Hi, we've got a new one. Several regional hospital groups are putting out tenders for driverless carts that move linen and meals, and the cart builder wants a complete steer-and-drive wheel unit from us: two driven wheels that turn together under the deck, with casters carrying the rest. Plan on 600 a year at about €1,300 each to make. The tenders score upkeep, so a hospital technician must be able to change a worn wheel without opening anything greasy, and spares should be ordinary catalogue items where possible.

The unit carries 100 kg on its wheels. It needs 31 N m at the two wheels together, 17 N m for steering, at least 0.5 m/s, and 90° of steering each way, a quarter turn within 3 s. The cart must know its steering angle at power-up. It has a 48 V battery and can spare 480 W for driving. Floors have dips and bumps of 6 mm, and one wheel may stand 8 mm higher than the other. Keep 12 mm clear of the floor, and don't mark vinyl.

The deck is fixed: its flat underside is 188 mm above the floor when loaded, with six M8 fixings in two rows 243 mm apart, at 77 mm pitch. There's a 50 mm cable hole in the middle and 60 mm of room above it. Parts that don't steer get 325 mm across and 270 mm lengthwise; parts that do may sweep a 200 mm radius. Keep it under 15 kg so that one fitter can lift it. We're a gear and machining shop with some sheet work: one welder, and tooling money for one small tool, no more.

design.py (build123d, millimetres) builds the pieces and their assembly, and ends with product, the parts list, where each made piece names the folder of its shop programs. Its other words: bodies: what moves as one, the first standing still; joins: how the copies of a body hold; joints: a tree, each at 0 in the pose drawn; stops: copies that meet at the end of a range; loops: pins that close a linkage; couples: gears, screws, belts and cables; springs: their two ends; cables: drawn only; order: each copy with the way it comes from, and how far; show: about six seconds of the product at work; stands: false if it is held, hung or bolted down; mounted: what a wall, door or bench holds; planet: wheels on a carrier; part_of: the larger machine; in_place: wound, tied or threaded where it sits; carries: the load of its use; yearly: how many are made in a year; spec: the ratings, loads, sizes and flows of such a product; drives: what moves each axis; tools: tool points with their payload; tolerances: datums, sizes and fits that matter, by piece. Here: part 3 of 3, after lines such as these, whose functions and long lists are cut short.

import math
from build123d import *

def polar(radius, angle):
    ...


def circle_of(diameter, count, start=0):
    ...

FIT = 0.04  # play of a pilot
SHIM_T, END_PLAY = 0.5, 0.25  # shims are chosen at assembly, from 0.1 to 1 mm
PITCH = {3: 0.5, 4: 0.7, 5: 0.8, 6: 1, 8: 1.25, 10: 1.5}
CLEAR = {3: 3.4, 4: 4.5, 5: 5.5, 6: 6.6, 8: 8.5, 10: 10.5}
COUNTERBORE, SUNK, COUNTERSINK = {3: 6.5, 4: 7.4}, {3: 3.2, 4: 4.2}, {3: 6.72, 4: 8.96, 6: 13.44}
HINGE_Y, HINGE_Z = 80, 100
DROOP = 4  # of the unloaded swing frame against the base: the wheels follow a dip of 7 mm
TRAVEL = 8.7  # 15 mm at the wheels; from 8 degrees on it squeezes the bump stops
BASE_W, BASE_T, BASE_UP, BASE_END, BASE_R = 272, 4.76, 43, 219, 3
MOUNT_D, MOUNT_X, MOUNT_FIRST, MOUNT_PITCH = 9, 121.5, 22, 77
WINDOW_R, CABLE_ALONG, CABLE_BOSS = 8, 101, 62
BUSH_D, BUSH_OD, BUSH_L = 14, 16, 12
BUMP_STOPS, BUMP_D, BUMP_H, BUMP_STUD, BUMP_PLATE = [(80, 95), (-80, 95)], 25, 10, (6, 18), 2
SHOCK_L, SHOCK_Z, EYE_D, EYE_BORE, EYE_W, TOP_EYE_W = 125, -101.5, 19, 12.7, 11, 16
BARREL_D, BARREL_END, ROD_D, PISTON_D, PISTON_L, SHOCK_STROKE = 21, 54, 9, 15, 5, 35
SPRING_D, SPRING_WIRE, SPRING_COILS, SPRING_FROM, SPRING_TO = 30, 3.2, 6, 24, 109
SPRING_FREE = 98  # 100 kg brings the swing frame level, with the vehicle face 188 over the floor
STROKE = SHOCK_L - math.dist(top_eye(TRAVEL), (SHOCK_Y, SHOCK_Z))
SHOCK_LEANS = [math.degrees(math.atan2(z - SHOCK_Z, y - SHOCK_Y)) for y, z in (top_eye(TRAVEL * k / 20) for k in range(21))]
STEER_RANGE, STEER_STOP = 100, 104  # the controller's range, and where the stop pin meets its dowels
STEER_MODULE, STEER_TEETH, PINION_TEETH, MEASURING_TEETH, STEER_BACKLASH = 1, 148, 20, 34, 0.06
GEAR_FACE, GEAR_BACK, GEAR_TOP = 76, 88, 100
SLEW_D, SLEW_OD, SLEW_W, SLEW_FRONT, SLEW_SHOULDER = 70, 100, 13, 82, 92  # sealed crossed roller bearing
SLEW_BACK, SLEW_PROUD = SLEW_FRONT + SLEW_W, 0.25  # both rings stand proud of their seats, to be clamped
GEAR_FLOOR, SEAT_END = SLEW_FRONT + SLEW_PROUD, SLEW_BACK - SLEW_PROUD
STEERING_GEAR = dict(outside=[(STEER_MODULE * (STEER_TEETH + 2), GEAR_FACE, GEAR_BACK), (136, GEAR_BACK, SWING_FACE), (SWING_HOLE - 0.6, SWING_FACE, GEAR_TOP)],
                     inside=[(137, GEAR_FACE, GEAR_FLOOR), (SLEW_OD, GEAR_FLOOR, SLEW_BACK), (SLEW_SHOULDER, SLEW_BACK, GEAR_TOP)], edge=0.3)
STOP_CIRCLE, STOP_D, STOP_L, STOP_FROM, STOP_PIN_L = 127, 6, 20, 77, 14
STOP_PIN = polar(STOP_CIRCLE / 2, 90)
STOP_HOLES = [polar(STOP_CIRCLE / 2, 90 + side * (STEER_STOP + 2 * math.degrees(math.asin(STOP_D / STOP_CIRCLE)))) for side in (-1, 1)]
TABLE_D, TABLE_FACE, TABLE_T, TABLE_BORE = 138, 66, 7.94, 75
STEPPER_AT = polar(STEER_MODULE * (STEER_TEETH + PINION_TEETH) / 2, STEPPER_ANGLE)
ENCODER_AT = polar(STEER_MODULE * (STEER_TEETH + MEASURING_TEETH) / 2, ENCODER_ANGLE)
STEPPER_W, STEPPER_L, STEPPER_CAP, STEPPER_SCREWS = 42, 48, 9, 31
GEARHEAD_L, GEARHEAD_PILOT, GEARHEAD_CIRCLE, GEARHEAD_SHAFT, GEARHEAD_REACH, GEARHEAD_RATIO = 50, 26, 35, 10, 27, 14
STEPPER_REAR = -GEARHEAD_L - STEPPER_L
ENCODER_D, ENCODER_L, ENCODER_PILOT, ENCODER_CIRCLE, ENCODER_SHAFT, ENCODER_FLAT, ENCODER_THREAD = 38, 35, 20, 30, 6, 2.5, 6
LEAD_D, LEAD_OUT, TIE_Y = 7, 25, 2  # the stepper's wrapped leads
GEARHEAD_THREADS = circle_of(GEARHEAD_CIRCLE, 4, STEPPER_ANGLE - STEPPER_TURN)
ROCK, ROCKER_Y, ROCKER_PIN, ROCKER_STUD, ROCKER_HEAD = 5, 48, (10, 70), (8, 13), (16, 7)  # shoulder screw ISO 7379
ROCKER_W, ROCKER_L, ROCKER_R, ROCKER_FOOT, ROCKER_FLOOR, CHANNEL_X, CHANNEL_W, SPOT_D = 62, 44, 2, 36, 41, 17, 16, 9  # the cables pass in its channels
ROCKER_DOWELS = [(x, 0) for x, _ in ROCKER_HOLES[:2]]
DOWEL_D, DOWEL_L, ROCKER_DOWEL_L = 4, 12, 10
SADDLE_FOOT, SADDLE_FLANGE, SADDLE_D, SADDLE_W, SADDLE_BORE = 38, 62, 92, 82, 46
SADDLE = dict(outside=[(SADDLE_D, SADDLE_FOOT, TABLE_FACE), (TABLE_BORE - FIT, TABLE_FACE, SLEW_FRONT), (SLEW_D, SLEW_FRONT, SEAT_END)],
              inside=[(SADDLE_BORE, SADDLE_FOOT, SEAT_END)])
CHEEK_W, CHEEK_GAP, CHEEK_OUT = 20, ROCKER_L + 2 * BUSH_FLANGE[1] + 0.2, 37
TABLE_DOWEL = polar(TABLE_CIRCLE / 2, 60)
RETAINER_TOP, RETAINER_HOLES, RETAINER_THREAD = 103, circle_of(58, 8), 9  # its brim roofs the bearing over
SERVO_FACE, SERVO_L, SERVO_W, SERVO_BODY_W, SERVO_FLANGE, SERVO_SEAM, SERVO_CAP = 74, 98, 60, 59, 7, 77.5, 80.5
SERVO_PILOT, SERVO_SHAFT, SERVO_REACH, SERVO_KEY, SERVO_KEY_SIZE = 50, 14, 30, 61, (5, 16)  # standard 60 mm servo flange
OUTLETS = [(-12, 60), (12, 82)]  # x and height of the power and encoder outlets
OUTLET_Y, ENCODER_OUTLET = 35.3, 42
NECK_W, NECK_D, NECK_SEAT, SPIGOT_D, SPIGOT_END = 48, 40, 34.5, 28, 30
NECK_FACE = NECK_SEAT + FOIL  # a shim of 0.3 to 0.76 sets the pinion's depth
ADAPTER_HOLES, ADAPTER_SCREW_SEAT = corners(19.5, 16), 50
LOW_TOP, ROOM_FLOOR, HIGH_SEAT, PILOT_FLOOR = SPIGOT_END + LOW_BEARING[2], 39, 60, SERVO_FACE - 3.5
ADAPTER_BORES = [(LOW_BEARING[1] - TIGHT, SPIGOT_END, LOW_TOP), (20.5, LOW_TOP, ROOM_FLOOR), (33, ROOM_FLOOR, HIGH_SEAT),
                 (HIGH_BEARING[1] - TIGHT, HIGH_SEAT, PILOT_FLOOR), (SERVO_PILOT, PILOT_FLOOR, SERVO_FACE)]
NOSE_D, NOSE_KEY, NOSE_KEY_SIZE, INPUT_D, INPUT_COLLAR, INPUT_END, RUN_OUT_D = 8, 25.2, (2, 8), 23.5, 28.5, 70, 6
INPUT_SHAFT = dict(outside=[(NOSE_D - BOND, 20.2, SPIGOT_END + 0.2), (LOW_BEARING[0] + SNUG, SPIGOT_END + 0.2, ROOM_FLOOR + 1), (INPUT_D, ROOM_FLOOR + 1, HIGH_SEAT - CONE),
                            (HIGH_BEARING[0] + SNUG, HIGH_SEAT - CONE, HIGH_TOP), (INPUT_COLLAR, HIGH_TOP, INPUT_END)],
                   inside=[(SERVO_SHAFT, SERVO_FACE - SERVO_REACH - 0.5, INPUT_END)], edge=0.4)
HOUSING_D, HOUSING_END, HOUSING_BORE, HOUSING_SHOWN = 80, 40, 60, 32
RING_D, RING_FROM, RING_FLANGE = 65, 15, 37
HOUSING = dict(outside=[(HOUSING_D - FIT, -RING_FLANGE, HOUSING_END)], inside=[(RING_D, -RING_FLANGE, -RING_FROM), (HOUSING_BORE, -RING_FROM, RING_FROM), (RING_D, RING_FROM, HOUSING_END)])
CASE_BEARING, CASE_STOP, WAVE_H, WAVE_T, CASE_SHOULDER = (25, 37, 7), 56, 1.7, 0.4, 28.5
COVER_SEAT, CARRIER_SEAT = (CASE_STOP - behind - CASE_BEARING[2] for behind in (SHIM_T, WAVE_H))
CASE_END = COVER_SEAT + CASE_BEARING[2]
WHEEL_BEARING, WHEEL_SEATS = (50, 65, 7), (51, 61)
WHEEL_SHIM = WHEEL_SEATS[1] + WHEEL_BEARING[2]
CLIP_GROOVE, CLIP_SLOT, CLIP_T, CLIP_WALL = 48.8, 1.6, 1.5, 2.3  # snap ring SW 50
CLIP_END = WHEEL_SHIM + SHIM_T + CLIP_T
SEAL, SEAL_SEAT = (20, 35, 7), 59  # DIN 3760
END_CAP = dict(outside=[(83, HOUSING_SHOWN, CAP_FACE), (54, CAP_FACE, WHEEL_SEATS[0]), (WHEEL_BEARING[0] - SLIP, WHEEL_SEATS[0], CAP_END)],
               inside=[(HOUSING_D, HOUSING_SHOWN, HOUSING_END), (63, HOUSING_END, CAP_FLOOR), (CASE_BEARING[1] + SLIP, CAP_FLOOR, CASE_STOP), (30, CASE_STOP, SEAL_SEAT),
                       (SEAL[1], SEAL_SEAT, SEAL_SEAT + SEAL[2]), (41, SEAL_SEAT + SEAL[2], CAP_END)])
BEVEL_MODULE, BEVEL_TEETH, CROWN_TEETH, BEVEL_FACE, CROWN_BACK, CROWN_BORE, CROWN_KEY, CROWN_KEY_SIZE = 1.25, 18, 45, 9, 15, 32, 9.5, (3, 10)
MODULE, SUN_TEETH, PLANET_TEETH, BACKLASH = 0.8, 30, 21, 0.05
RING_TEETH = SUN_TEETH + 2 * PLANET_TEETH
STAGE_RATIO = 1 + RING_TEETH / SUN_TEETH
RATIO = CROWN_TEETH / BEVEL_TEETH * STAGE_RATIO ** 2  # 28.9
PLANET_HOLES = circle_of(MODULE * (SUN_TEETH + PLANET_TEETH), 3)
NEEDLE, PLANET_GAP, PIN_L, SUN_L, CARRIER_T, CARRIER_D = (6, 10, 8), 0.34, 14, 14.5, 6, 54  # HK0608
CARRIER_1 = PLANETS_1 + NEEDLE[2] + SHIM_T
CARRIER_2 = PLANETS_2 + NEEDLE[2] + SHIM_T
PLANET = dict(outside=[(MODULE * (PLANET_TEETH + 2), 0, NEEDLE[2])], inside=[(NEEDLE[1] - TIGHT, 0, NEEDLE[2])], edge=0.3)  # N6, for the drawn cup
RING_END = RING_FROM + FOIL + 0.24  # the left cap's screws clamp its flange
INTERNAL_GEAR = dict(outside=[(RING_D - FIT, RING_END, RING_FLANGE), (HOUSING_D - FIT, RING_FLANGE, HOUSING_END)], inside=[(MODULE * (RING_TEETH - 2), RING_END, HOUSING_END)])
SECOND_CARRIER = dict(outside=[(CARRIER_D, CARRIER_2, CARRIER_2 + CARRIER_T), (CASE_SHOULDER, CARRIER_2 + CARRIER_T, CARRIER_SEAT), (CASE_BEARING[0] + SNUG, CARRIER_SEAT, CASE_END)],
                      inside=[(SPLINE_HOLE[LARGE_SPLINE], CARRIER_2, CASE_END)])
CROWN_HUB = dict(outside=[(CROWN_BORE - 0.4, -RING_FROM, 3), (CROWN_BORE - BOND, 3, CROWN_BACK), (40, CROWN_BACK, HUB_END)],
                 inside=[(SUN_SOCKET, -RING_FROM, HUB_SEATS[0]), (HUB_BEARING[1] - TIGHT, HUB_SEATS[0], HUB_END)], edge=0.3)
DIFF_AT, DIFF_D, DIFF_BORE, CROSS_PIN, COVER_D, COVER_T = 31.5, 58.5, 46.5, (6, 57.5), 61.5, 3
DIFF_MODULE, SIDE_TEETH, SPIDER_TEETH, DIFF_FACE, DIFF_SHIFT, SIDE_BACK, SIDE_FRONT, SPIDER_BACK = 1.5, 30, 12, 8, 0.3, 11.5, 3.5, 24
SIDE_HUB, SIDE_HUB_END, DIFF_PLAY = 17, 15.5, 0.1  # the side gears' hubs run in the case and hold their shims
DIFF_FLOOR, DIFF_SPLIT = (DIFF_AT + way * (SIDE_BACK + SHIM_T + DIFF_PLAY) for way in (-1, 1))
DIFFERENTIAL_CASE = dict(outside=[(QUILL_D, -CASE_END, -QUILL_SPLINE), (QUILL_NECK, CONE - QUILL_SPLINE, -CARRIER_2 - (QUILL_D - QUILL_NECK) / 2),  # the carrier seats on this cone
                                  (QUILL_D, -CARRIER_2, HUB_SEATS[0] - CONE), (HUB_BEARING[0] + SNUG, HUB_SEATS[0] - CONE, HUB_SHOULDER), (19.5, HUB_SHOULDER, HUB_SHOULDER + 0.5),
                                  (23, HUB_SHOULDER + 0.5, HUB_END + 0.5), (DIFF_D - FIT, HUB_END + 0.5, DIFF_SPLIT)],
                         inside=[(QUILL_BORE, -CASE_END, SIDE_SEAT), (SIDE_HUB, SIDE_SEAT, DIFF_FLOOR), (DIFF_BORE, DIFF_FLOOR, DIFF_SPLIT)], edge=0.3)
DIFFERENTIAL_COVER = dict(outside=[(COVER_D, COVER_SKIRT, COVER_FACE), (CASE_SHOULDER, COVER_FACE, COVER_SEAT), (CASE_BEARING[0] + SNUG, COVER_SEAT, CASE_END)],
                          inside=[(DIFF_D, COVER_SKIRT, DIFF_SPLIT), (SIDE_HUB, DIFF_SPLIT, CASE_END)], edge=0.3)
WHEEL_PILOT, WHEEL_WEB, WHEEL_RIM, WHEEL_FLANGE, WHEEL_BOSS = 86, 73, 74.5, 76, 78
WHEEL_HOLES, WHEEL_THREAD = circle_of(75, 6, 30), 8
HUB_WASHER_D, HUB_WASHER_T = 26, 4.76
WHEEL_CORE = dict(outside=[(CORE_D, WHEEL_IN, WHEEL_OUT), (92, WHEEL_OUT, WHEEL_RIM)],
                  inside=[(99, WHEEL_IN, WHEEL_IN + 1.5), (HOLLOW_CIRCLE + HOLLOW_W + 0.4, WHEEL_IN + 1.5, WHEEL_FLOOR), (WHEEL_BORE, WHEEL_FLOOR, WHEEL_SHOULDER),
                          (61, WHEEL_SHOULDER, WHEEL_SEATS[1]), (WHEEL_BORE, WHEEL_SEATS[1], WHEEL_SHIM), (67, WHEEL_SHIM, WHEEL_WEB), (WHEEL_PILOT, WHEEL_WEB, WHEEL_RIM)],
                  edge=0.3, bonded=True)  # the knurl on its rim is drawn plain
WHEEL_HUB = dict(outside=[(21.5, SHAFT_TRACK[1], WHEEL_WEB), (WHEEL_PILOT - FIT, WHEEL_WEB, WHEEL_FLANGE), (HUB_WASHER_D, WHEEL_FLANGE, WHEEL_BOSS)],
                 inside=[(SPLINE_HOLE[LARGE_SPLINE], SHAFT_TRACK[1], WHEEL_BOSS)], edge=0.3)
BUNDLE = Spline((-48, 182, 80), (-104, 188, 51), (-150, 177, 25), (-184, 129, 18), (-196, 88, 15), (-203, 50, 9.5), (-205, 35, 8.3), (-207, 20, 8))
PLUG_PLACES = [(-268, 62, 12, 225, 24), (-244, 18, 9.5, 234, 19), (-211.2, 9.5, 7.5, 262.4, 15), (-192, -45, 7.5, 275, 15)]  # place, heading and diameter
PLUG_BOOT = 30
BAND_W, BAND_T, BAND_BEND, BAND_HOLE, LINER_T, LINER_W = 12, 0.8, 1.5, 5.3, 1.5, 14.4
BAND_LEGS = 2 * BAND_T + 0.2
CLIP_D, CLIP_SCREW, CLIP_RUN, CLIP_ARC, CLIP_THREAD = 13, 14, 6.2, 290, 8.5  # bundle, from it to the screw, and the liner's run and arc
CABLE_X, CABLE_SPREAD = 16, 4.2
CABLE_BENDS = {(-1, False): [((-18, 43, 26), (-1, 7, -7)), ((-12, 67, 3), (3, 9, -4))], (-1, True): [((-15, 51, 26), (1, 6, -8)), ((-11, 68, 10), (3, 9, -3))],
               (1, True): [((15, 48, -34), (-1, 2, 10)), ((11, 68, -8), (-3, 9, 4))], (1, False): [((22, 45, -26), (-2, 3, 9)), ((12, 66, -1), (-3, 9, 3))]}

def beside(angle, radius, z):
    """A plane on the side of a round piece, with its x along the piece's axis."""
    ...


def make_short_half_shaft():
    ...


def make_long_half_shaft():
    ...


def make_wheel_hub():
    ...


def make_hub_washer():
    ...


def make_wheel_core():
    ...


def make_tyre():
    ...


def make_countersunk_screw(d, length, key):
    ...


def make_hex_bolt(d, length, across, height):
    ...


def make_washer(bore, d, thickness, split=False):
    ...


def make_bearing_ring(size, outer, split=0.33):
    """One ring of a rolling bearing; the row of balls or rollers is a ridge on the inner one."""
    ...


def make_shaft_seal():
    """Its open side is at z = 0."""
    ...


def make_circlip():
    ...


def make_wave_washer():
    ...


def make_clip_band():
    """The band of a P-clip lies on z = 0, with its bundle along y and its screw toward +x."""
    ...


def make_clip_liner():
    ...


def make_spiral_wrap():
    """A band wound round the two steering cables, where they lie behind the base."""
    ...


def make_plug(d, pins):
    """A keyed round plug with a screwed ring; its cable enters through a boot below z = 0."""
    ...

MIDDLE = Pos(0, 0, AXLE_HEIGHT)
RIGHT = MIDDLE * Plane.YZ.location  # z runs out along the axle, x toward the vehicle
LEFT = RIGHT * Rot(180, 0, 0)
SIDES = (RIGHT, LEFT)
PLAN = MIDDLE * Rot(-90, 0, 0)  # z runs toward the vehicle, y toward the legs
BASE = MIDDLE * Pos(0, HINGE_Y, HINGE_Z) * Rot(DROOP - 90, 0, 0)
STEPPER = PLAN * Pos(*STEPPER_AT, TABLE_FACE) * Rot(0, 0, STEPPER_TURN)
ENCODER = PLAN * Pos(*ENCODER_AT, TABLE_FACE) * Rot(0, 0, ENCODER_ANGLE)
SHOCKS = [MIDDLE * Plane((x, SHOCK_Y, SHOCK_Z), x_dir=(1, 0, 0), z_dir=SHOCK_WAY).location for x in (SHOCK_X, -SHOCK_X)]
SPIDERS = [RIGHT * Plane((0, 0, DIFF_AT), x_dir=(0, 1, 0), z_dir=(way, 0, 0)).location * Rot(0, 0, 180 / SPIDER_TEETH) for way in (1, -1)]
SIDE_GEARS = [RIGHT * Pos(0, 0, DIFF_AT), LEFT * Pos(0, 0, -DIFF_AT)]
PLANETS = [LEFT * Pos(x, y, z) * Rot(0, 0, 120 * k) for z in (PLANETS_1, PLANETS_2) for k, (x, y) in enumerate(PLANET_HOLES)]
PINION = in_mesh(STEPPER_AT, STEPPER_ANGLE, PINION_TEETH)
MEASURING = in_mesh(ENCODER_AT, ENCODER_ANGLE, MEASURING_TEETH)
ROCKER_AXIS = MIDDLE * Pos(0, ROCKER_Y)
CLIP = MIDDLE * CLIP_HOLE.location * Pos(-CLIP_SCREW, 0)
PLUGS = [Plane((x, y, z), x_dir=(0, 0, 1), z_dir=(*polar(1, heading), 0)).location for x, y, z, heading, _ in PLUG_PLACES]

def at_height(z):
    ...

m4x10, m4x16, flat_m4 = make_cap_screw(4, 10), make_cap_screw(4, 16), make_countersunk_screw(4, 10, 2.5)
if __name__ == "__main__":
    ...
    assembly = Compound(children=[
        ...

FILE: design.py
        *[place * at_height(SIDE_BACK + DIFF_PLAY) * make_washer(SIDE_HUB, 24, SHIM_T) for place in SIDE_GEARS],  # Side gear washer
        *[side * at_height(z) * make_bearing_ring(CASE_BEARING, True) for side, z in zip(SIDES, (COVER_SEAT, CARRIER_SEAT))],  # Case bearing outer ring
        *[side * at_height(z) * make_bearing_ring(CASE_BEARING, False) for side, z in zip(SIDES, (COVER_SEAT, CARRIER_SEAT))],  # Case bearing inner ring
        RIGHT * at_height(CASE_END) * make_washer(32, CASE_BEARING[1] - 0.2, SHIM_T),  # Backlash shim-1
        LEFT * at_height(CASE_STOP - WAVE_H) * make_wave_washer(),  # Wave washer-1
        RIGHT * make_short_half_shaft(),  # Short half shaft-1
        LEFT * make_long_half_shaft(),  # Long half shaft-1
        *[side * at_height(z) * make_bearing_ring(WHEEL_BEARING, True, 0.4) for side in SIDES for z in WHEEL_SEATS],  # Wheel bearing outer ring
        *[side * at_height(z) * make_bearing_ring(WHEEL_BEARING, False, 0.4) for side in SIDES for z in WHEEL_SEATS],  # Wheel bearing inner ring
        *[side * at_height(WHEEL_SHIM) * make_washer(WHEEL_BEARING[0], 55, SHIM_T) for side in SIDES],  # Wheel shim
        *[side * at_height(CLIP_END - CLIP_T) * make_circlip() for side in SIDES],  # Circlip
        *[side * at_height(SEAL_SEAT) * make_shaft_seal() for side in SIDES],  # Shaft seal
        *[side * make_wheel_hub() for side in SIDES],  # Wheel hub
        *[side * make_wheel_core() for side in SIDES],  # Wheel core
        *[side * make_tyre() for side in SIDES],  # Tyre
        *[side * Pos(x, y, WHEEL_FLANGE) * flat_m4 for side in SIDES for x, y in WHEEL_HOLES],  # Wheel screw, thread lock
        *[side * at_height(WHEEL_BOSS) * make_hub_washer() for side in SIDES],  # Hub washer

        *[side * at_height(WHEEL_BOSS + HUB_WASHER_T) * make_countersunk_screw(6, 16, 4) for side in SIDES],  # Hub screw, thread lock
        CLIP * make_clip_band(),  # Servo clip band-1
        CLIP * make_clip_liner(),  # Servo clip liner-1
        CLIP * Pos(CLIP_SCREW, 0, BAND_LEGS) * make_washer(5.3, 10, 1),  # Clip washer-1
        CLIP * Pos(CLIP_SCREW, 0, BAND_LEGS + 1) * make_hex_bolt(5, 10, 8, 3.5),  # Servo clip bolt, thread lock-1
        make_spiral_wrap(),  # Spiral wrap-1
        PLUGS[0] * make_plug(PLUG_PLACES[0][-1], 4),  # Servo power plug-1
        PLUGS[1] * make_plug(PLUG_PLACES[1][-1], 6),  # Servo encoder plug-1
        PLUGS[2] * make_plug(PLUG_PLACES[2][-1], 4),  # Stepper plug-1
        PLUGS[3] * make_plug(PLUG_PLACES[3][-1], 5),  # Steering encoder plug-1
    ])


# ---------------------------------------------------------------- product
def copies(name, count, first=1):
    return [f"{name}-{k}" for k in range(first, first + count)]


def each(k, *names):
    return [f"{name}-{k}" for name in names]


def listed(vector):
    return [round(v, 3) for v in vector]


def spot(place, x=0, y=0, z=0):
    return listed((place * Pos(x, y, z)).position)


def made(name, material, finish):
    return {name: {"folder": name.lower().replace(" ", "_"), "material": material, "finish": finish}}


def bought(name, what, finish="blackened steel", material=None, grams=None, **more):
    return {name: {"bought": what, "finish": finish, **({"material": material, "grams": grams} if material else {}), **more}}


def bearing(name, what, grams=None):
    rings = zip(("outer", "inner"), grams or (None, None))
    return {k: v for ring, g in rings for k, v in bought(f"{name} {ring} ring", what, "ground steel", g and "bearing steel", g).items()}


def threads(d, places, depth):
    return [{"male": False, "d": d, "pitch": PITCH[d], "from": [x, y, 0], "to": [x, y, -depth]} for x, y in places]


def hinge(name, on, moves, place, axis, **more):
    return {"name": name, "type": "hinge", "on": on, "moves": moves, "at": place, "axis": axis, **more}


def put(names, way=None, travel=30):
    return {"put": [names] if isinstance(names, str) else names, **({"from": list(way), "travel": travel} if way else {})}


def rings(name, k=1):
    return each(k, f"{name} outer ring", f"{name} inner ring")


def way_of(place):
    return [round(v, 4) for v in Plane(place).z_dir]


X, Y, Z = [1, 0, 0], [0, 1, 0], [0, 0, 1]
NX, NY, NZ = [-1, 0, 0], [0, -1, 0], [0, 0, -1]
OUTWARD = {1: X, 2: NX}  # copies 1 are on the right, copies 2 on the left
INWARD = {1: NX, 2: X}
SIDE_NAMES = {1: "right", 2: "left"}
HALF_SHAFTS = {1: "Short half shaft-1", 2: "Long half shaft-1"}
STEEL, CASE_STEEL, ALUMINIUM, FREE_STEEL = "structural steel S355", "case-hardening steel 16MnCr5", "aluminium 6061-T6", "free-cutting steel 11SMnPb30"
ALLOY = "alloy steel 42CrMo4"  # bought quenched and tempered, and cut in that state
BLACK = "#17191c paint"
SERVO = "servo motor 60 mm frame, 48 V 400 W, 1.27 N m, 3.8 N m peak, 3000 rpm, with magnetic encoder"
GEARMOTOR = f"geared stepper motor {STEPPER_W} x {STEPPER_L} mm, 24 V 1.2 A, with planetary gearbox {GEARHEAD_RATIO}:1, 2.5 N m at its shaft"
ABSOLUTE = "absolute multi-turn encoder 38 mm, 24 V, CANopen, shaft 6 mm"
SHOCK = f"coil-over shock absorber {SHOCK_L} mm, stroke {SHOCK_STROKE} mm, spring 9 N/mm, free length {SPRING_FREE} mm"
MAIN_BEVELS, DIFF_BEVELS = "stock bevel gear, hardened, module 1.25", "stock differential bevel gear, forged and hardened, module 1.5"  # bored and faced to order, the side gears also grooved for their spring rings
NEEDLES = "needle roller bearing HK0608, 6 x 10 x 8, 2 kN"
P_CLIP = f"P-clip {CLIP_D} mm, band {BAND_W} wide, rubber-lined steel, M5"
BUMP_STOP = "rubber buffer 25 x 10 with stud M6 x 18"
FILLER = "MAG welding wire G3Si1, laid as a fillet"
BUSH_STRIP = "mild steel strip with sintered bronze and PTFE lining"
TURN = spot(MIDDLE)


def stage(number):
    """A carrier with its pins, and its three planets on their washers and needle bearings."""
    ks = range(3 * number - 2, 3 * number + 1)
    carrier = [put("First carrier-1"), put("Sun gear-2", NX)] if number == 1 else [put("Second carrier-1"), put(rings("Case bearing", 2), NX)]
    return [*[{"group": f"planet {k}", "steps": [put(f"Planet gear-{k}"), put(each(k, "Planet bearing cup", "Planet bearing needles"), X)]} for k in ks],
            {"group": f"stage {number}", "steps": [*carrier, put([f"Planet pin-{k}" for k in ks], X), put([f"Planet washer-{k}" for k in ks], X), *[put(f"@planet {k}", X) for k in ks]]}]


def axle_end(k):
    """An end cap with its seal and its shim or wave washer; a half shaft with its spring ring; a wheel with its bearings; a shock with its sleeve and tube."""
    side = SIDE_NAMES[k]
    return [{"group": f"{side} cap", "steps": [put(f"End cap-{k}"), put(f"Shaft seal-{k}", OUTWARD[k]), put(("Backlash shim-1", "Wave washer-1")[k - 1], INWARD[k])]},
            {"group": f"{side} half shaft", "steps": [put(HALF_SHAFTS[k]), put(f"Shaft ring-{k}", INWARD[k])]},
            {"group": f"{side} wheel", "steps": [put(f"Wheel core-{k}"), {"put": [f"Tyre-{k}"], "in_place": "poured"},  # its melt is injected round the core
                                                put(rings("Wheel bearing", 2 * k - 1), INWARD[k]), put(rings("Wheel bearing", 2 * k), OUTWARD[k])]},
            {"group": f"{side} shock", "steps": [put(each(k, "Shock body", "Shock rod", "Shock collar", "Shock spring")), put(each(k, "Shock sleeve", "Shock tube"), INWARD[k])]}]


def wheel_on(k):
    out = OUTWARD[k]
    return [put(f"@{SIDE_NAMES[k]} half shaft", out, 110), put(f"@{SIDE_NAMES[k]} wheel", out, 40), put(f"Wheel shim-{k}", out), put(f"Circlip-{k}", out), put(f"Wheel hub-{k}", out),
            put(copies("Wheel screw, thread lock", 6, 6 * k - 5), out), put(f"Hub washer-{k}", out), put(f"Hub screw, thread lock-{k}", out)]


def through_clip(up):
    """The two mouths of the clip, in the order in which a cable passes them."""
    return [["axle", spot(CLIP, 0, end * LINER_W / 2, CLIP_D / 2 + LINER_T + BAND_T + up), NZ] for end in (-1, 1)]


def run(side, upper):
    x, z = CABLE_SPREAD * side, CABLE_SPREAD * side * (-1 if upper else 1)
    bodies = ("axle" if side < 0 else "turntable", "turntable")
    bend = [[body, spot(MIDDLE, *place), listed(Vector(way).normalized())] for body, (place, way) in zip(bodies, CABLE_BENDS[side, upper])]
    return [*bend, ["turntable", spot(MIDDLE, x, RETAINER_TOP - 3, z), Y], ["base", spot(BASE, x, CABLE_ALONG - z, BASE_UP + BASE_T), Y],
            ["base", spot(BASE, x - 16, CABLE_ALONG - z + 12, BASE_UP + 38 + 4 * side), [-0.7, 0.5, -0.5]]]


def to_plug(k):
    return ["base", spot(PLUGS[k], z=-PLUG_BOOT), way_of(PLUGS[k])]


def floor(x, y, z, heading, fall=0):
    return ["base", [x, y, z], [*polar(1, heading), -fall]]


def bundle(aside):
    """The way of the wrapped steering leads behind the base."""
    return [["base", listed(BUNDLE @ (k / 7) + aside * (BUNDLE % (k / 7)).cross(Vector(Z)).normalized()), listed(BUNDLE % (k / 7))] for k in range(7)]


def fit(d, low, high, size, **more):
    """A round seat between two heights."""
    return {"at": [*polar(d / 2, 10), (low + high) / 2], "size": size, **more}


def level(radius, z, place):
    """A shoulder, at a point so far from the axis."""
    return {"at": [*polar(radius, 10), z], "place": place}


def held(general, *features):
    return {"general": f"ISO 2768-{general}", "features": list(features)}


LEAD_START = STEPPER_REAR + STEPPER_CAP
product = {
    "name": "AGV differential steering drive wheel module, 100 kg",
    "yearly": 600,
    "part_of": "automated guided vehicle",
    "stands": False,
    "mounted": ["Base plate-1"],
    "pieces": {
        **made("Base plate", STEEL, BLACK), **made("Hinge lug", STEEL, BLACK), **made("Shock ear", STEEL, BLACK),
        **made("Swing plate", STEEL, BLACK), **made("Hinge frame", STEEL, BLACK), **made("Leg frame", STEEL, BLACK),
        **made("Hinge sleeve", FREE_STEEL, "blackened steel"), **made("Shock sleeve", FREE_STEEL, "blackened steel"), **made("Shock tube", FREE_STEEL, "zinc steel"),
        **made("Steering gear", "steel C45", "bright steel"), **made("Steering pinion", ALLOY, "blackened steel"), **made("Measuring gear", "brass C360", "brass"),
        **made("Turntable", ALUMINIUM, "aluminium"), **made("Saddle", ALUMINIUM, "black anodised aluminium"), **made("Rocker", ALUMINIUM, "black anodised aluminium"),
        **made("Bearing retainer", ALUMINIUM, "aluminium"), **made("Clamp ring", ALUMINIUM, "aluminium"),
        **made("Axle housing", "steel C45", "nickel"), **made("End cap", "steel C45", "nickel"), **made("Motor adapter", ALUMINIUM, "#c9cdcc paint"),
        **made("Input shaft", ALLOY, "bright steel"), **made("Crown hub", ALLOY, "bright steel"), **made("Hub spacer", FREE_STEEL, "bright steel"),
        **made("Sun gear", CASE_STEEL, "dark steel"), **made("Planet gear", CASE_STEEL, "dark steel"), **made("Internal gear", ALLOY, "dark steel"),
        **made("First carrier", ALLOY, "bright steel"), **made("Second carrier", ALLOY, "bright steel"),
        **made("Differential case", ALLOY, "bright steel"), **made("Differential cover", ALLOY, "bright steel"),
        **made("Short half shaft", ALLOY, "bright steel"), **made("Long half shaft", ALLOY, "bright steel"),
        **made("Wheel hub", "steel C45", "blackened steel"), **made("Wheel core", ALUMINIUM, "aluminium"), **made("Tyre", "TPU", "#16334d plastic"),
        **made("Hub washer", STEEL, "zinc steel"), **made("Adapter shim", "stainless steel 304", "bright steel"),
        **made("First thrust ring", "spring steel", "dark steel"), **made("Second thrust ring", "spring steel", "dark steel"),
        **bought("Servo motor", SERVO, "#38383c paint", "aluminium", 1050), **bought("Servo shaft", SERVO, "bright steel", "steel", 58),
        **bought("Servo end shield", SERVO, "#38383c paint", "aluminium", 26), **bought("Servo encoder cap", SERVO, "#404044 paint", "aluminium", 86),
        **bought("Steering stepper", GEARMOTOR, "#3a3834 paint", "steel", 290),
        **bought("Stepper front cap", GEARMOTOR, "#1c1e20 paint", "aluminium", 35), **bought("Stepper rear cap", GEARMOTOR, "#161819 paint", "aluminium", 35),
        **bought("Steering gearhead", GEARMOTOR, "#55565a paint", "steel", 330, threads=threads(4, GEARHEAD_THREADS, 10)),
        **bought("Gearhead shaft", GEARMOTOR, "bright steel", "steel", 27),
        **bought("Steering encoder", ABSOLUTE, "#161819 paint", "aluminium", 100, threads=threads(3, circle_of(ENCODER_CIRCLE, 3), ENCODER_THREAD)),
        **bought("Encoder shaft", ABSOLUTE, "bright steel", "stainless steel", 8),
        **bought("Shock body", SHOCK, "aluminium", "aluminium", 40), **bought("Shock rod", SHOCK, "aluminium", "steel", 65),
        **bought("Shock collar", SHOCK, "aluminium", "aluminium", 10), **bought("Shock spring", SHOCK, BLACK, "spring steel", 41),
        **bought("Bevel pinion", f"{MAIN_BEVELS}, {BEVEL_TEETH} teeth", "dark steel", "hardened steel", 18),
        **bought("Crown wheel", f"{MAIN_BEVELS}, {CROWN_TEETH} teeth", "dark steel", "hardened steel", 67),
        **bought("Side gear", f"{DIFF_BEVELS}, {SIDE_TEETH} teeth", "dark steel", "hardened steel", 53),
        **bought("Spider gear", f"{DIFF_BEVELS}, {SPIDER_TEETH} teeth", "dark steel", "hardened steel", 11),
        **bearing("Steering bearing", "crossed roller bearing 70 x 100 x 13 UU, sealed both sides, split outer ring, 19.4 kN", (200, 150)),
        **bearing("Wheel bearing", "deep groove ball bearing 6810 2RS C3, 50 x 65 x 7, sealed, 6.1 kN", (24, 27)),
        **bearing("Pinion bearing", "BEARING 6901"), **bearing("Input bearing", "BEARING 6805"),
        **bearing("Hub bearing", "BEARING 6803"), **bearing("Case bearing", "BEARING 6805"),
        **bought("Planet bearing cup", NEEDLES, "bright steel", "case-hardened sheet steel", 1.2),
        **bought("Planet bearing needles", NEEDLES, "bright steel", "bearing steel 100Cr6 needles in a steel cage", 1),
        **bought("Hinge bush", "wrapped composite bush 14 x 16 x 12", "tin-plated steel", BUSH_STRIP, 4.3),
        **bought("Rocker bush", "flanged composite bush 10 x 12 x 9, flange 18 x 1", "tin-plated steel", BUSH_STRIP, 3.4),
        **bought("Rocker pin, thread lock", "shoulder screw 10 x 70, M8, ISO 7379, 12.9", "blackened steel", "alloy steel 12.9", 57,
                 threads=[{"male": True, "d": ROCKER_STUD[0], "pitch": PITCH[ROCKER_STUD[0]], "from": [0, 0, -2.8], "to": [0, 0, -ROCKER_STUD[1]]}]),
        **bought("Bump stop stud", BUMP_STOP, "zinc steel", "zinc steel", 9.9,
                 threads=[{"male": True, "d": BUMP_STUD[0], "pitch": PITCH[BUMP_STUD[0]], "from": [0, 0, 0], "to": [0, 0, -BUMP_STUD[1]]}]),
        **bought("Bump stop rubber", BUMP_STOP, "black rubber", "rubber NR", 4), **bought("Bump stop nut", "ISO7040 M6", "zinc steel"),
        **bought("Lug weld bead", FILLER, BLACK, "mild steel", 1.4), **bought("Frame weld bead", FILLER, BLACK, "mild steel", 2),
        **bought("Shaft seal", "rotary shaft seal 20 x 35 x 7, type A, nbr", "black rubber", "rubber NBR", 8),
        **bought("Circlip", "snap ring for shafts SW 50 x 1.5, groove 48.8 x 1.6", "blackened spring steel", "spring steel", 4.2, flexible=True),
        **bought("Shaft ring", "snap ring of round spring wire 1 mm, 11.7 outside", "blackened spring steel", "spring steel", 0.2, flexible=True),
        **bought("Wave washer", "wave spring washer for a 37 mm bearing, 36.6 x 31 x 0.4, free height 3.8, 60 N", "blackened spring steel", "spring steel", 0.9, flexible=True),
        **{k: v for name, kind, bore, d in (("Hinge shim", "DIN 988", BUSH_D, 20), ("Planet washer", "DIN 988", NEEDLE[0], 12), ("Spider washer", "DIN 988", CROSS_PIN[0], 12),
                                            ("Side gear washer", "DIN 988", SIDE_HUB, 24), ("Wheel shim", "for bearings", WHEEL_BEARING[0], 55), ("Backlash shim", "for bearings", 32, 36.8))
           for k, v in bought(name, f"shim ring {kind} {bore} x {d} x {SHIM_T}", "bright steel", "hardened steel", round(0.0062 * (d * d - bore * bore) * SHIM_T, 1)).items()},
        **bought("Cross pin", "hardened ground shaft 6 h6, cut to 57.5", "ground steel", "hardened steel, 60 HRC", 12.6),
        **bought("Planet pin", f"hardened ground dowel pin {NEEDLE[0]} h6 x {PIN_L}, bearing steel 100Cr6", "ground steel", "hardened steel, 60 HRC", 3.1),
        **{k: v for name, (d, length) in (("Stop dowel", (STOP_D, STOP_L)), ("Stop pin", (STOP_D, STOP_PIN_L)),
                                          ("Rocker dowel", (DOWEL_D, ROCKER_DOWEL_L)), ("Turntable dowel", (DOWEL_D, DOWEL_L)))
           for k, v in bought(name, f"hardened dowel pin {d} m6 x {length}, steel, ISO 8734", "ground steel", "hardened steel, 60 HRC", round(0.0061 * d * d * length, 1)).items()},
        **{k: v for name, w, length in (("Servo key", *SERVO_KEY_SIZE), ("Pinion key", 3, 16), ("Crown key", *CROWN_KEY_SIZE), ("Bevel pinion key", *NOSE_KEY_SIZE))
           for k, v in bought(name, f"parallel key DIN6885 A {w} x {w} x {length}, steel C45", "bright steel", "steel C45", round(0.0073 * w * w * length, 1)).items()},
        **bought("Hinge screw", "ISO4762 M10x60", "zinc steel"), **bought("Hinge nut", "ISO4032 M10", "zinc steel"),
        **bought("Hinge washer", "small washer ISO7092 M10, 10.5 x 18 x 1.6", "blackened steel", "mild steel", 2.1),
        **bought("Hinge spring washer", "spring lock washer M10, DIN 127 B, 10.2 x 18.1 x 2.2", "zinc steel", "zinc steel", 2.6),
        **bought("Shock screw, thread lock", "ISO4762 M10x40"), **bought("Shock nut", "ISO4035 M10", "zinc steel"),
        **bought("Ear bolt, thread lock", "ISO4017 M8x30", "zinc steel"), **bought("Ear nut", "ISO4035 M8", "zinc steel"),
        **bought("Gear screw, thread lock", "ISO4762 M5x12"), **bought("Wheel screw, thread lock", "ISO10642 M4x10"),
        **bought("Servo screw", "ISO4762 M5x16"), **bought("Rocker screw, thread lock", "ISO4762 M5x12"), **bought("Clamp screw, thread lock", "ISO4762 M4x10"),
        **bought("Servo spring washer", "spring lock washer M5, DIN 7980, 5.1 x 8.8 x 1.6", "zinc steel", "zinc steel", 0.5),
        **bought("Retainer screw, thread lock", "ISO4762 M4x12"), **bought("Turntable screw, thread lock", "ISO4762 M4x12"), **bought("Gearhead screw, thread lock", "ISO4762 M4x12"),
        **bought("End cap screw, thread lock", "ISO4762 M4x16"), **bought("Adapter screw, thread lock", "ISO4762 M4x20"),
        **bought("Encoder screw, thread lock", "ISO4762 M3x10"), **bought("Differential screw, thread lock", "ISO10642 M3x10"),
        **bought("Pinion set screw, thread lock", "ISO4026 M3x3"), **bought("Measuring gear set screw, thread lock", "ISO4026 M3x3"), **bought("Input set screw, thread lock", "ISO4026 M4x5"),
        **bought("Hub screw, thread lock", "ISO10642 M6x16"),
        **bought("Servo clip band", P_CLIP, "zinc steel", "zinc steel", 6.1), **bought("Servo clip liner", P_CLIP, "black rubber", "rubber", 1.4, flexible=True),
        **bought("Servo clip bolt, thread lock", "ISO4017 M5x10", "zinc steel"), **bought("Clip washer", "ISO7089 M5", "zinc steel"),
        **bought("Grommet", "rubber grommet 40 x 32 for 2 mm plate", "black rubber", "rubber", 6.9),
        **bought("Cable tie", "cable tie 3.6 x 200, nylon", "black plastic", "PA6", 1, flexible=True),
        **bought("Spiral wrap", "spiral wrapping band 12 mm, polyethylene", "white plastic", "LDPE", 11, flexible=True),
        **bought("Servo power plug", "keyed round power plug, 4 pins, 60 V 20 A, 40 A peak", "black plastic", "PA6-GF30", 30),
        **bought("Servo encoder plug", "keyed round signal plug, 6 pins, shielded", "nickel", "zinc alloy", 22),
        **bought("Stepper plug", "keyed round plug M12, 4 pins, 4 A", "nickel", "zinc alloy", 15),
        **bought("Steering encoder plug", "keyed round signal plug M12, 5 pins, shielded", "nickel", "zinc alloy", 15),
    },
    "bodies": {
        "base": ["Base plate-1"],
        "swing frame": [*each(1, "Swing plate", "Hinge frame", "Leg frame", "Steering gear", "Steering bearing outer ring", "Clamp ring"),
                        *copies("Gear screw, thread lock", 10), *copies("Clamp screw, thread lock", 8),
                        *[c for k in (1, 2) for c in each(k, "Hinge sleeve", "Hinge screw", "Hinge washer", "Hinge spring washer", "Hinge nut", "Frame weld bead", "Stop dowel",
                                                            "Shock sleeve", "Shock screw, thread lock", "Shock nut", "Bump stop stud", "Bump stop rubber", "Bump stop nut")]],
        "turntable": [*each(1, "Saddle", "Rocker pin, thread lock", "Turntable", "Turntable dowel", "Stop pin", "Steering bearing inner ring", "Bearing retainer",
                            "Steering stepper", "Steering gearhead", "Stepper front cap", "Stepper rear cap", "Cable tie", "Steering encoder"),
                      *copies("Retainer screw, thread lock", 8), *copies("Turntable screw, thread lock", 4), *copies("Gearhead screw, thread lock", 4), *copies("Encoder screw, thread lock", 3)],
        "axle": [*each(1, "Axle housing", "Rocker", "Motor adapter", "Adapter shim", "Servo motor", "Servo end shield", "Servo encoder cap",
                       "Servo clip band", "Servo clip liner", "Servo clip bolt, thread lock", "Clip washer",
                       "Pinion bearing outer ring", "Input bearing outer ring", "Internal gear", "First thrust ring", "Backlash shim", "Wave washer"),
                 *[c for k in (1, 2) for c in each(k, "End cap", "Case bearing outer ring", "Wheel shim", "Circlip", "Shaft seal", "Rocker dowel", "Rocker bush")],
                 *copies("Wheel bearing inner ring", 4), *copies("Rocker screw, thread lock", 4), *copies("End cap screw, thread lock", 12),
                 *copies("Adapter screw, thread lock", 4), *copies("Servo screw", 4), *copies("Servo spring washer", 4)],
        "steering pinion": each(1, "Steering pinion", "Gearhead shaft", "Pinion key", "Pinion set screw, thread lock"),
        "measuring gear": each(1, "Measuring gear", "Encoder shaft", "Measuring gear set screw, thread lock"),
        "input": each(1, "Input shaft", "Servo shaft", "Servo key", "Input set screw, thread lock", "Bevel pinion", "Bevel pinion key", "Pinion bearing inner ring", "Input bearing inner ring"),
        "crown": [*each(1, "Crown hub", "Crown wheel", "Crown key", "Hub spacer", "Sun gear"), *copies("Hub bearing outer ring", 2)],
        "first carrier": ["First carrier-1", "Sun gear-2", "Second thrust ring-1", *[c for k in (1, 2, 3) for c in each(k, "Planet pin", "Planet bearing needles", "Planet washer")]],
        "case": [*each(1, "Differential case", "Differential cover", "Second carrier", "Cross pin"), *copies("Differential screw, thread lock", 4),
                 *[c for k in (1, 2) for c in each(k, "Side gear washer", "Spider washer", "Hub bearing inner ring", "Case bearing inner ring")],
                 *[c for k in (4, 5, 6) for c in each(k, "Planet pin", "Planet bearing needles", "Planet washer")]],
        **{f"planet {k}": each(k, "Planet gear", "Planet bearing cup") for k in range(1, 7)},
        **{f"spider {k}": [f"Spider gear-{k}"] for k in (1, 2)},
        **{f"{SIDE_NAMES[k]} wheel": [shaft, *each(k, "Side gear", "Shaft ring", "Wheel hub", "Wheel core", "Tyre", "Hub washer", "Hub screw, thread lock"), *copies("Wheel bearing outer ring", 2, 2 * k - 1),
                                      *copies("Wheel screw, thread lock", 6, 6 * k - 5)] for k, shaft in HALF_SHAFTS.items()},
        # A collar is screwed along its body to set the ride height; here it stands as it is set
        **{f"{side} shock": each(k, "Shock body", "Shock collar") for k, side in SIDE_NAMES.items()},
        **{f"{side} shock rod": [f"Shock rod-{k}"] for k, side in SIDE_NAMES.items()},
    },
    "joins": [
        # MAG fillet welds; only the beads that lie in the open are drawn
        *[[c, "Base plate-1", "weld"] for c in copies("Hinge lug", 2) + copies("Shock ear", 4) + copies("Lug weld bead", 2)],
        *[[c, "Swing plate-1", "weld"] for c in ("Hinge frame-1", "Leg frame-1", *copies("Frame weld bead", 2))],
        # Bushes and seals are sold oversize, and are drawn as they sit in their bores
        *[[f"{a}-{k}", f"{b}-{k}", "press"] for k in (1, 2) for a, b in (("Hinge bush", "Hinge lug"), ("Shaft seal", "End cap"))],
        *[[f"Wheel bearing outer ring-{k}", f"Wheel core-{(k + 1) // 2}", "press"] for k in range(1, 5)],
        ["Case bearing inner ring-1", "Differential cover-1", "press"], ["Case bearing inner ring-2", "Second carrier-1", "press"],
        *[[f"Tyre-{k}", f"Wheel core-{k}", "overmould"] for k in (1, 2)],
        *[[f"Planet bearing cup-{k}", f"Planet gear-{k}", "press"] for k in range(1, 7)],
        *[[f"Planet pin-{k}", "First carrier-1" if k < 4 else "Second carrier-1", "press"] for k in range(1, 7)],
        *[[f"{a}-{k}", f"{b}-1", "press"] for k in (1, 2) for a, b in (("Stop dowel", "Steering gear"), ("Rocker dowel", "Axle housing"), ("Rocker bush", "Rocker"),
                                                                      ("Hub bearing outer ring", "Crown hub"), ("Hub bearing inner ring", "Differential case"))],
        *[[*each(1, a, b), "press"] for a, b in (("Stop pin", "Turntable"), ("Turntable dowel", "Turntable"),
                                                 ("Pinion bearing outer ring", "Motor adapter"), ("Input bearing outer ring", "Motor adapter"),
                                                 ("Pinion bearing inner ring", "Input shaft"), ("Input bearing inner ring", "Input shaft"))],
        *[[*each(1, a, b), "glue"] for a, b in (("Bevel pinion", "Input shaft"), ("Crown wheel", "Crown hub"))],  # keys drive them, retaining compound holds them on
        ["Sun gear-1", "Crown hub-1", "glue"], ["Sun gear-2", "First carrier-1", "glue"],  # their teeth drive, retaining compound keeps the suns apart
        ["Cable tie-1", "Steering stepper-1", "tie"],
        ["Spiral wrap-1", "Stepper plug-1", "tie"],  # it is wound round the two steering cables, and ends on this plug's boot
    ],
    "joints": [
        hinge("suspension", "base", "swing frame", spot(MIDDLE, 0, HINGE_Y, HINGE_Z), X, range=[0, TRAVEL]),
        hinge("steering", "swing frame", "turntable", spot(PLAN, z=SLEW_FRONT + SLEW_W / 2), Y, range=[-STEER_RANGE, STEER_RANGE]),
        hinge("steering pinion", "turntable", "steering pinion", spot(STEPPER), Y),
        hinge("measuring gear", "turntable", "measuring gear", spot(ENCODER), Y),
        hinge("rocker", "turntable", "axle", spot(ROCKER_AXIS), Z, range=[-ROCK, ROCK], holds_by="load"),
        hinge("drive", "axle", "case", TURN, X),
        hinge("first carrier", "axle", "first carrier", spot(LEFT, z=CARRIER_1), X),
        hinge("crown", "axle", "crown", TURN, X),
        hinge("servo", "axle", "input", spot(MIDDLE, z=HIGH_SEAT), Z),
        *[hinge(f"planet {k}", "first carrier" if k < 4 else "case", f"planet {k}", spot(place, z=NEEDLE[2] / 2), X) for k, place in enumerate(PLANETS, 1)],
        hinge("differential", "case", "left wheel", spot(RIGHT, z=DIFF_AT), X),
        hinge("right wheel", "case", "right wheel", spot(RIGHT, z=DIFF_AT), X),
        *[hinge(f"spider {k}", "case", f"spider {k}", spot(place, z=DIFF_MODULE * SIDE_TEETH / 2), way_of(place)) for k, place in enumerate(SPIDERS, 1)],
        *[hinge(f"{side} shock", "swing frame", f"{side} shock", spot(place), X, range=[round(end(SHOCK_LEANS) - SHOCK_LEANS[0], 2) for end in (min, max)])
          for side, place in zip(SIDE_NAMES.values(), SHOCKS)],
        *[{"name": f"{side} shock rod", "type": "slide", "on": f"{side} shock", "moves": f"{side} shock rod", "at": spot(place, z=BARREL_END), "axis": way_of(place),
           "range": [-STROKE, 0]} for side, place in zip(SIDE_NAMES.values(), SHOCKS)],
    ],
    "loops": [{"between": [f"{side} shock rod", "base"], "at": spot(place, z=SHOCK_L), "axis": X} for side, place in zip(SIDE_NAMES.values(), SHOCKS)],
    "stops": [{"joint": "suspension", "at": 0, "between": ["Shock rod-1", "Shock body-1"]}, {"joint": "suspension", "at": TRAVEL, "between": ["Bump stop rubber-1", "Base plate-1"]},
              *[{"joint": "rocker", "at": at, "between": ["Rocker-1", "Saddle-1"]} for at in (-ROCK, ROCK)]],
    "springs": [{"copy": f"Shock spring-{k}", "from": [f"{side} shock", spot(SHOCKS[k - 1], z=SPRING_FROM)], "to": [f"{side} shock rod", spot(SHOCKS[k - 1], z=SPRING_TO)]}
                for k, side in SIDE_NAMES.items()],
    "couples": [
        {"follows": "steering pinion", "drive": "steering", "ratio": STEER_TEETH / PINION_TEETH, "between": ["Steering pinion-1", "Steering gear-1"]},
        {"follows": "measuring gear", "drive": "steering", "ratio": STEER_TEETH / MEASURING_TEETH, "between": ["Measuring gear-1", "Steering gear-1"]},
        *[{"follows": f"planet {k}", "drive": "first carrier" if k < 4 else "drive", "ratio": -RING_TEETH / PLANET_TEETH, "between": [f"Planet gear-{k}", "Internal gear-1"], "planet": True}
          for k in range(1, 7)],
        {"follows": "first carrier", "drive": "drive", "ratio": STAGE_RATIO, "between": ["Sun gear-2", "Planet gear-4"], "planet": True},
        {"follows": "crown", "drive": "first carrier", "ratio": STAGE_RATIO, "between": ["Sun gear-1", "Planet gear-1"], "planet": True},
        {"follows": "servo", "drive": "crown", "ratio": -CROWN_TEETH / BEVEL_TEETH, "between": ["Bevel pinion-1", "Crown wheel-1"]},
        *[{"follows": f"spider {k}", "drive": "differential", "ratio": SIDE_TEETH / SPIDER_TEETH, "between": [f"Spider gear-{k}", "Side gear-2"]} for k in (1, 2)],
        {"follows": "right wheel", "drive": "spider 1", "ratio": -SPIDER_TEETH / SIDE_TEETH, "between": ["Side gear-1", "Spider gear-1"]},
    ],
    # Torques after the gearing: 85% of the servo's; 92% of the gearhead's rating, and at the peak 75% of the 0.34 N m that the stepper holds.
    # Traction swings the frame: where casters hold the vehicle's height, the tyres grip up to about 20 N m one way, and the servo drive limits its torque to that.
    "drives": [{"joint": "drive", "by": ["Servo motor-1", "Servo shaft-1"], "rated": 31, "peak": 93, "speed": round(3000 * 6 / RATIO), "brake": False},
               {"joint": "steering", "by": ["Steering gearhead-1", "Gearhead shaft-1"], "rated": 17, "peak": 26, "speed": 40, "brake": False}],
    # Supplies, fuses (20 A on 48 V, 3 A on 24 V), drivers and the stop button are in the vehicle.
    # The servo has no brake: at a stop its drive brakes first, then the contactor cuts both motor rails and shorts the windings.
    # Each unit has its own lead and plug. With the rocker pin out, the plugs pass the saddle and the grommet one by one.
    # 48 V from the vehicle's battery, 12.5 A rated and 38 A peak: servo drive, power plug, black 7 mm cable (U, V, W, earth; 1.5 mm2), servo.
    # 5 V, 0.2 A from the servo drive: encoder plug, black 6 mm cable (three shielded pairs), the encoder under the servo's cap.
    # 24 V, 1.2 A a phase from the stepper driver: stepper plug, four leads, stepper; where they are wrapped they are drawn as one
    # 24 V, 0.1 A and CAN from the vehicle's controller: steering encoder plug, grey 6 mm cable, absolute encoder.
    "cables": [
        {"d": 7, "finish": "black rubber", "through": [
            ["axle", spot(MIDDLE, OUTLETS[0][0], OUTLET_Y, SERVO_FACE + OUTLETS[0][1]), NZ], *through_clip(-3), *run(-1, False),
            floor(-78, 162, 52, 175, 0.8), floor(-140, 174, 14, 212, 0.3), floor(-177, 147, 5, 220, 0.05), floor(-221, 108, 4, 223), to_plug(0)]},
        {"d": 6, "finish": "black rubber", "through": [
            ["axle", spot(MIDDLE, OUTLETS[1][0], OUTLET_Y, SERVO_FACE + OUTLETS[1][1]), NZ], *through_clip(3.5), *run(-1, True),
            floor(-62, 175, 60, 165, 1.2), floor(-112, 184, 9, 190, 0.25), floor(-151, 158, 3.5, 232), floor(-204, 72, 3, 234), to_plug(1)]},
        *[{"d": 1.5, "finish": f"{colour} plastic", "through": [["turntable", spot(STEPPER, STEPPER_W / 2 + 1.5, 2.2 * (k - 1.5), LEAD_START - 6), way_of(STEPPER * beside(0, 0, 0).location)],
                                                              ["turntable", spot(STEPPER, LEAD_OUT + 2, 1.4 * (k - 1.5), LEAD_START), Y]]} for k, colour in enumerate(("red", "blue", "green", "black"))],
        {"d": LEAD_D, "finish": "white plastic", "through": [
            *[["turntable", spot(STEPPER, x, 0, z), Y] for x, z in ((LEAD_OUT + 1, LEAD_START), (LEAD_OUT, TIE_Y - TABLE_FACE))],
            *run(1, True), *bundle(3), to_plug(2)]},
        {"d": 6, "finish": "grey plastic", "through": [
            ["turntable", spot(ENCODER, -ENCODER_D / 2 - 5, 0, ENCODER_OUTLET - TABLE_FACE), way_of(ENCODER * beside(180, 0, 0).location)],
            *run(1, False), *bundle(-3.5), floor(-202, 28, 8, 268), to_plug(3)]},
    ],
    "order": [
        {"group": "differential", "steps": [
            put("Differential case-1"), put("Side gear washer-2", X), put("Side gear-2", X), put(copies("Spider gear", 2), X), put(copies("Spider washer", 2), X), put("Cross pin-1", Y, 60),
            put("Side gear-1", X), put("Side gear washer-1", X), put("Differential cover-1", X), put(copies("Differential screw, thread lock", 4), X), put(rings("Case bearing", 1), X)]},
        {"group": "crown", "steps": [
            put("Crown hub-1"), put("Crown key-1", Z, 10), put("Crown wheel-1", NX, 40),
            put(rings("Hub bearing", 1), X), put("Hub spacer-1", X), put(rings("Hub bearing", 2), X), put("Sun gear-1", NX)]},
        {"group": "gear train", "steps": [put("@differential"), put("@crown", NX, 80)]},
        *stage(1), *stage(2), *axle_end(1), *axle_end(2),
        {"group": "input shaft", "steps": [put("Input shaft-1"), put("Input set screw, thread lock-1", NY, 10), put(rings("Input bearing"), NZ)]},
        {"group": "adapter", "steps": [
            put("Motor adapter-1"), put("@input shaft", Z, 60), put(rings("Pinion bearing"), NZ), put("Bevel pinion key-1", Y, 6), put("Bevel pinion-1", NZ)]},
        {"group": "servo", "steps": [put(each(1, "Servo motor", "Servo end shield", "Servo encoder cap", "Servo shaft")), put("Servo key-1", Y, 10)]},
        {"group": "rocker", "steps": [put("Rocker-1"), put("Rocker bush-1", Z), put("Rocker bush-2", NZ)]},
        {"group": "axle", "steps": [
            put("Axle housing-1"), put(copies("Rocker dowel", 2), Y), put("First thrust ring-1", NX), put("Internal gear-1", NX), put("@gear train", X, 100),
            put("@stage 1", NX, 50), put("Second thrust ring-1", NX), put("@stage 2", NX),
            put("@right cap", X, 40), put(copies("End cap screw, thread lock", 6), X), put("@left cap", NX, 40), put(copies("End cap screw, thread lock", 6, 7), NX),
            put("Adapter shim-1", Z), put("@adapter", Z), put(copies("Adapter screw, thread lock", 4), Z, 50),
            put("@servo", Z, 40), put(copies("Servo spring washer", 4), Z, 100), put(copies("Servo screw", 4), Z, 110),
            put(each(1, "Servo clip band", "Servo clip liner"), Y), put("Clip washer-1", Y), put("Servo clip bolt, thread lock-1", Y),
            put("@rocker", Y), put(copies("Rocker screw, thread lock", 4), Y, 35), *wheel_on(1), *wheel_on(2)]},
        {"group": "steering motor", "steps": [
            put(each(1, "Steering stepper", "Stepper front cap", "Stepper rear cap", "Steering gearhead", "Gearhead shaft")),
            put("Pinion key-1", way_of(PINION * beside(0, 0, 0).location), 10), put("Steering pinion-1", Y),
            put("Pinion set screw, thread lock-1", way_of(PINION * beside(180, 0, 0).location), 10), {"put": ["Cable tie-1"], "in_place": "tied"}]},
        {"group": "steering gear", "steps": [put("Steering gear-1"), put(copies("Stop dowel", 2), Y), put(rings("Steering bearing"), NY),
                                             put("Clamp ring-1", NY), put(copies("Clamp screw, thread lock", 8), NY)]},
        {"group": "turntable", "steps": [
            put("Turntable-1"), put(["Stop pin-1"], Y), put("Turntable dowel-1", NY), put("Saddle-1", NY, 40), put(copies("Turntable screw, thread lock", 4), NY),
            put(["Steering encoder-1", "Encoder shaft-1"], NY), put(copies("Encoder screw, thread lock", 3), Y), put("@steering motor", NY, 40), put(copies("Gearhead screw, thread lock", 4), Y),
            put("Measuring gear-1", Y), put("Measuring gear set screw, thread lock-1", way_of(MEASURING * beside(0, 0, 0).location), 8),
            put("@steering gear", Y), put("Bearing retainer-1", Y), put(copies("Retainer screw, thread lock", 8), Y), put("@axle", NY, 40), put("Rocker pin, thread lock-1", Z, 90)]},
        {"group": "swing frame", "steps": [
            put("Swing plate-1"), put(["Hinge frame-1", "Leg frame-1"], NY), put(copies("Frame weld bead", 2), NY),
            *[put(each(k, "Bump stop stud", "Bump stop rubber"), Y) for k in (1, 2)], put(copies("Bump stop nut", 2), NY),
            put("@turntable", NY, 130), put(copies("Gear screw, thread lock", 10), Y)]},
        put("Base plate-1"), put(copies("Hinge lug", 2) + copies("Shock ear", 4), NY), put(copies("Lug weld bead", 2), listed(-Vector(way_of(BASE))), 10), put("Grommet-1", Y),
        *[step for k in (1, 2) for step in (put(f"Hinge bush-{k}", OUTWARD[k]), put(f"Hinge shim-{k}", INWARD[k]), put(f"Hinge sleeve-{k}", INWARD[k]))],
        put("@swing frame", NY, 60),
        *[step for k, side in SIDE_NAMES.items() for step in (
            put(f"Hinge screw-{k}", OUTWARD[k], 70), *[put(c, INWARD[k]) for c in each(k, "Hinge washer", "Hinge spring washer", "Hinge nut")],
            put(f"@{side} shock", NZ, 40), put(f"Ear bolt, thread lock-{k}", OUTWARD[k], 40), put(f"Ear nut-{k}", INWARD[k], 12),
            put(f"Shock screw, thread lock-{k}", OUTWARD[k], 50), put(f"Shock nut-{k}", INWARD[k], 12))],
        put(each(1, "Servo power plug", "Servo encoder plug", "Stepper plug", "Steering encoder plug"), Z), {"put": ["Spiral wrap-1"], "in_place": "wound"},
    ],
    "show": [
        {"move": {"suspension": DROOP}, "seconds": 0.6},
        {"move": {"drive": 360, "rocker": 4}, "seconds": 1.2, "steady": True},
        {"move": {"steering": 90, "differential": 87, "rocker": 0}, "seconds": 1.4},
        {"move": {"steering": -60, "differential": -58, "drive": 720, "suspension": 8, "rocker": -3.5}, "seconds": 1.8},
        {"move": {"steering": 0, "differential": 0, "drive": 1080, "suspension": 0, "rocker": 0}, "seconds": 1.4},
    ],

    # Bands lie on the sizes as drawn, which hold each fit's play or interference.
    "tolerances": {
        "Axle housing": held("mK", fit(*HOUSING["inside"][0], "H7"), fit(HOUSING_D - FIT, HOUSING_SHOWN, HOUSING_END, "h7"),
                             {"at": [0, NECK_SEAT - 2, SPIGOT_D / 2], "size": "H7", "position": 0.04}, {"at": [0, NECK_SEAT, NECK_W / 2 - 4], "place": 0.05},
                             *[{"at": [ROCKER_FOOT - 2, 0, z], "size": "H7", "position": 0.04} for z, _ in ROCKER_DOWELS],
                             level(31, -RING_FROM, 0.05), level(34, -RING_FLANGE, 0.05), level(34, HOUSING_END, 0.05)),
        "End cap": held("mK", fit(*END_CAP["outside"][-1][:2], WHEEL_SHIM, "h6"), fit(*END_CAP["inside"][0], "H7"), fit(*END_CAP["inside"][2], "H7", position=0.03),
                        fit(*END_CAP["inside"][4], "H8"), level(17, CASE_STOP, 0.05)),
        "Internal gear": held("mK", *[fit(*step, "h7") for step in INTERNAL_GEAR["outside"]], level(31, RING_END, 0.05), level(34, HOUSING_END, 0.05)),
        "Motor adapter": held("mK", *[fit(*ADAPTER_BORES[k], "JS7", position=0.03) for k in (0, 3)], fit(*ADAPTER_BORES[4], "H7", position=0.04),
                              fit(SPIGOT_D - FIT, SPIGOT_END, NECK_FACE, "h7", position=0.03), level(11, LOW_TOP, 0.05), level(17, NECK_FACE, 0.1),
                              *[{"at": [x + (CLEAR[4] + COUNTERBORE[4]) / 4, y, ADAPTER_SCREW_SEAT], "place": 0.1} for x, y in ADAPTER_HOLES]),
        "Input shaft": held("fH", *[fit(*INPUT_SHAFT["outside"][k], "js6") for k in (0, 1, 3)], {"at": [0, SERVO_SHAFT / 2, SERVO_KEY], "size": "H7", "position": 0.02}),
        "Crown hub": held("fH", fit(*CROWN_HUB["outside"][1], "js6"), fit(*CROWN_HUB["inside"][1], "JS7", position=0.02)),
        "Differential case": held("fH", fit(*DIFFERENTIAL_CASE["outside"][3], "js6"), fit(*DIFFERENTIAL_CASE["outside"][-1][:2], DIFF_AT - 5, "h7"), fit(*DIFFERENTIAL_CASE["inside"][1], "H7"),
                                  level(15, DIFF_FLOOR, 0.05), level(26, DIFF_SPLIT, 0.05)),
        "Differential cover": held("fH", fit(*DIFFERENTIAL_COVER["outside"][-1], "js6"), *[fit(*step, "H7") for step in DIFFERENTIAL_COVER["inside"]]),
        "Second carrier": held("fH", fit(*SECOND_CARRIER["outside"][-1], "js6"), *[{"at": [x, y, CARRIER_2 + 3], "size": "H7", "position": 0.03} for x, y in PLANET_HOLES]),
        "First carrier": held("fH", level(25, CARRIER_1 + CARRIER_T, 0.05), *[{"at": [x, y, CARRIER_1 + 3], "size": "H7", "position": 0.03} for x, y in PLANET_HOLES]),
        "Planet gear": held("mK", fit(*PLANET["inside"][0], "JS6")),
        "Wheel core": held("mK", *[fit(*WHEEL_CORE["inside"][k], "JS7", position=0.03) for k in (2, 4)], fit(*WHEEL_CORE["inside"][-1], "H8")),
        "Wheel hub": held("mK", fit(*WHEEL_HUB["outside"][1], "h8")),
        "Steering gear": held("mK", fit(*STEERING_GEAR["inside"][1], "H7"), level(48, SLEW_BACK, 0.05), level(58, GEAR_FLOOR, 0.05),
                              *[{"at": [x, y, GEAR_BACK], "size": "H7"} for x, y in STOP_HOLES]),
        "Saddle": held("mK", *[fit(*step, "h7") for step in SADDLE["outside"][1:]], level(36, SLEW_FRONT, 0.05), level(32, SEAT_END, 0.05),
                       {"at": [0, -CHEEK_OUT + 5, ROCKER_Y], "size": "H8"}, *[{"at": [0, way * CHEEK_GAP / 2, SADDLE_FOOT + 2], "place": 0.05} for way in (-1, 1)]),
        "Rocker": held("mK", {"at": [0, 0, ROCKER_Y], "size": "H7"}, *[{"at": [0, way * ROCKER_L / 2, ROCKER_FOOT + 2], "place": 0.05} for way in (-1, 1)]),
        "Turntable": held("mK", fit(TABLE_BORE, 0, TABLE_T, "H7"), *[{"at": [*place, 2], "size": "H7", "position": 0.04} for place in (STEPPER_AT, ENCODER_AT, TABLE_DOWEL, STOP_PIN)]),
    },
    # The vehicle rests on the base plate with the rated load, and the floor pushes back at the tyres.
    "tools": [{"on": "Base plate-1", "at": spot(BASE, 0, MOUNT_FIRST + MOUNT_PITCH, BASE_UP + BASE_T), "payload_kg": 100}],
    "carries": [{"on": ["Tyre-1", "Tyre-2"], "newtons": 981, "way": Y}],
    "spec": {"grams": 13500, "volts": 48, "watts": 480, "rpm": 3000, "loads": [{"joint": "drive", "newton_metres": 31}, {"joint": "steering", "newton_metres": 17}]},
}
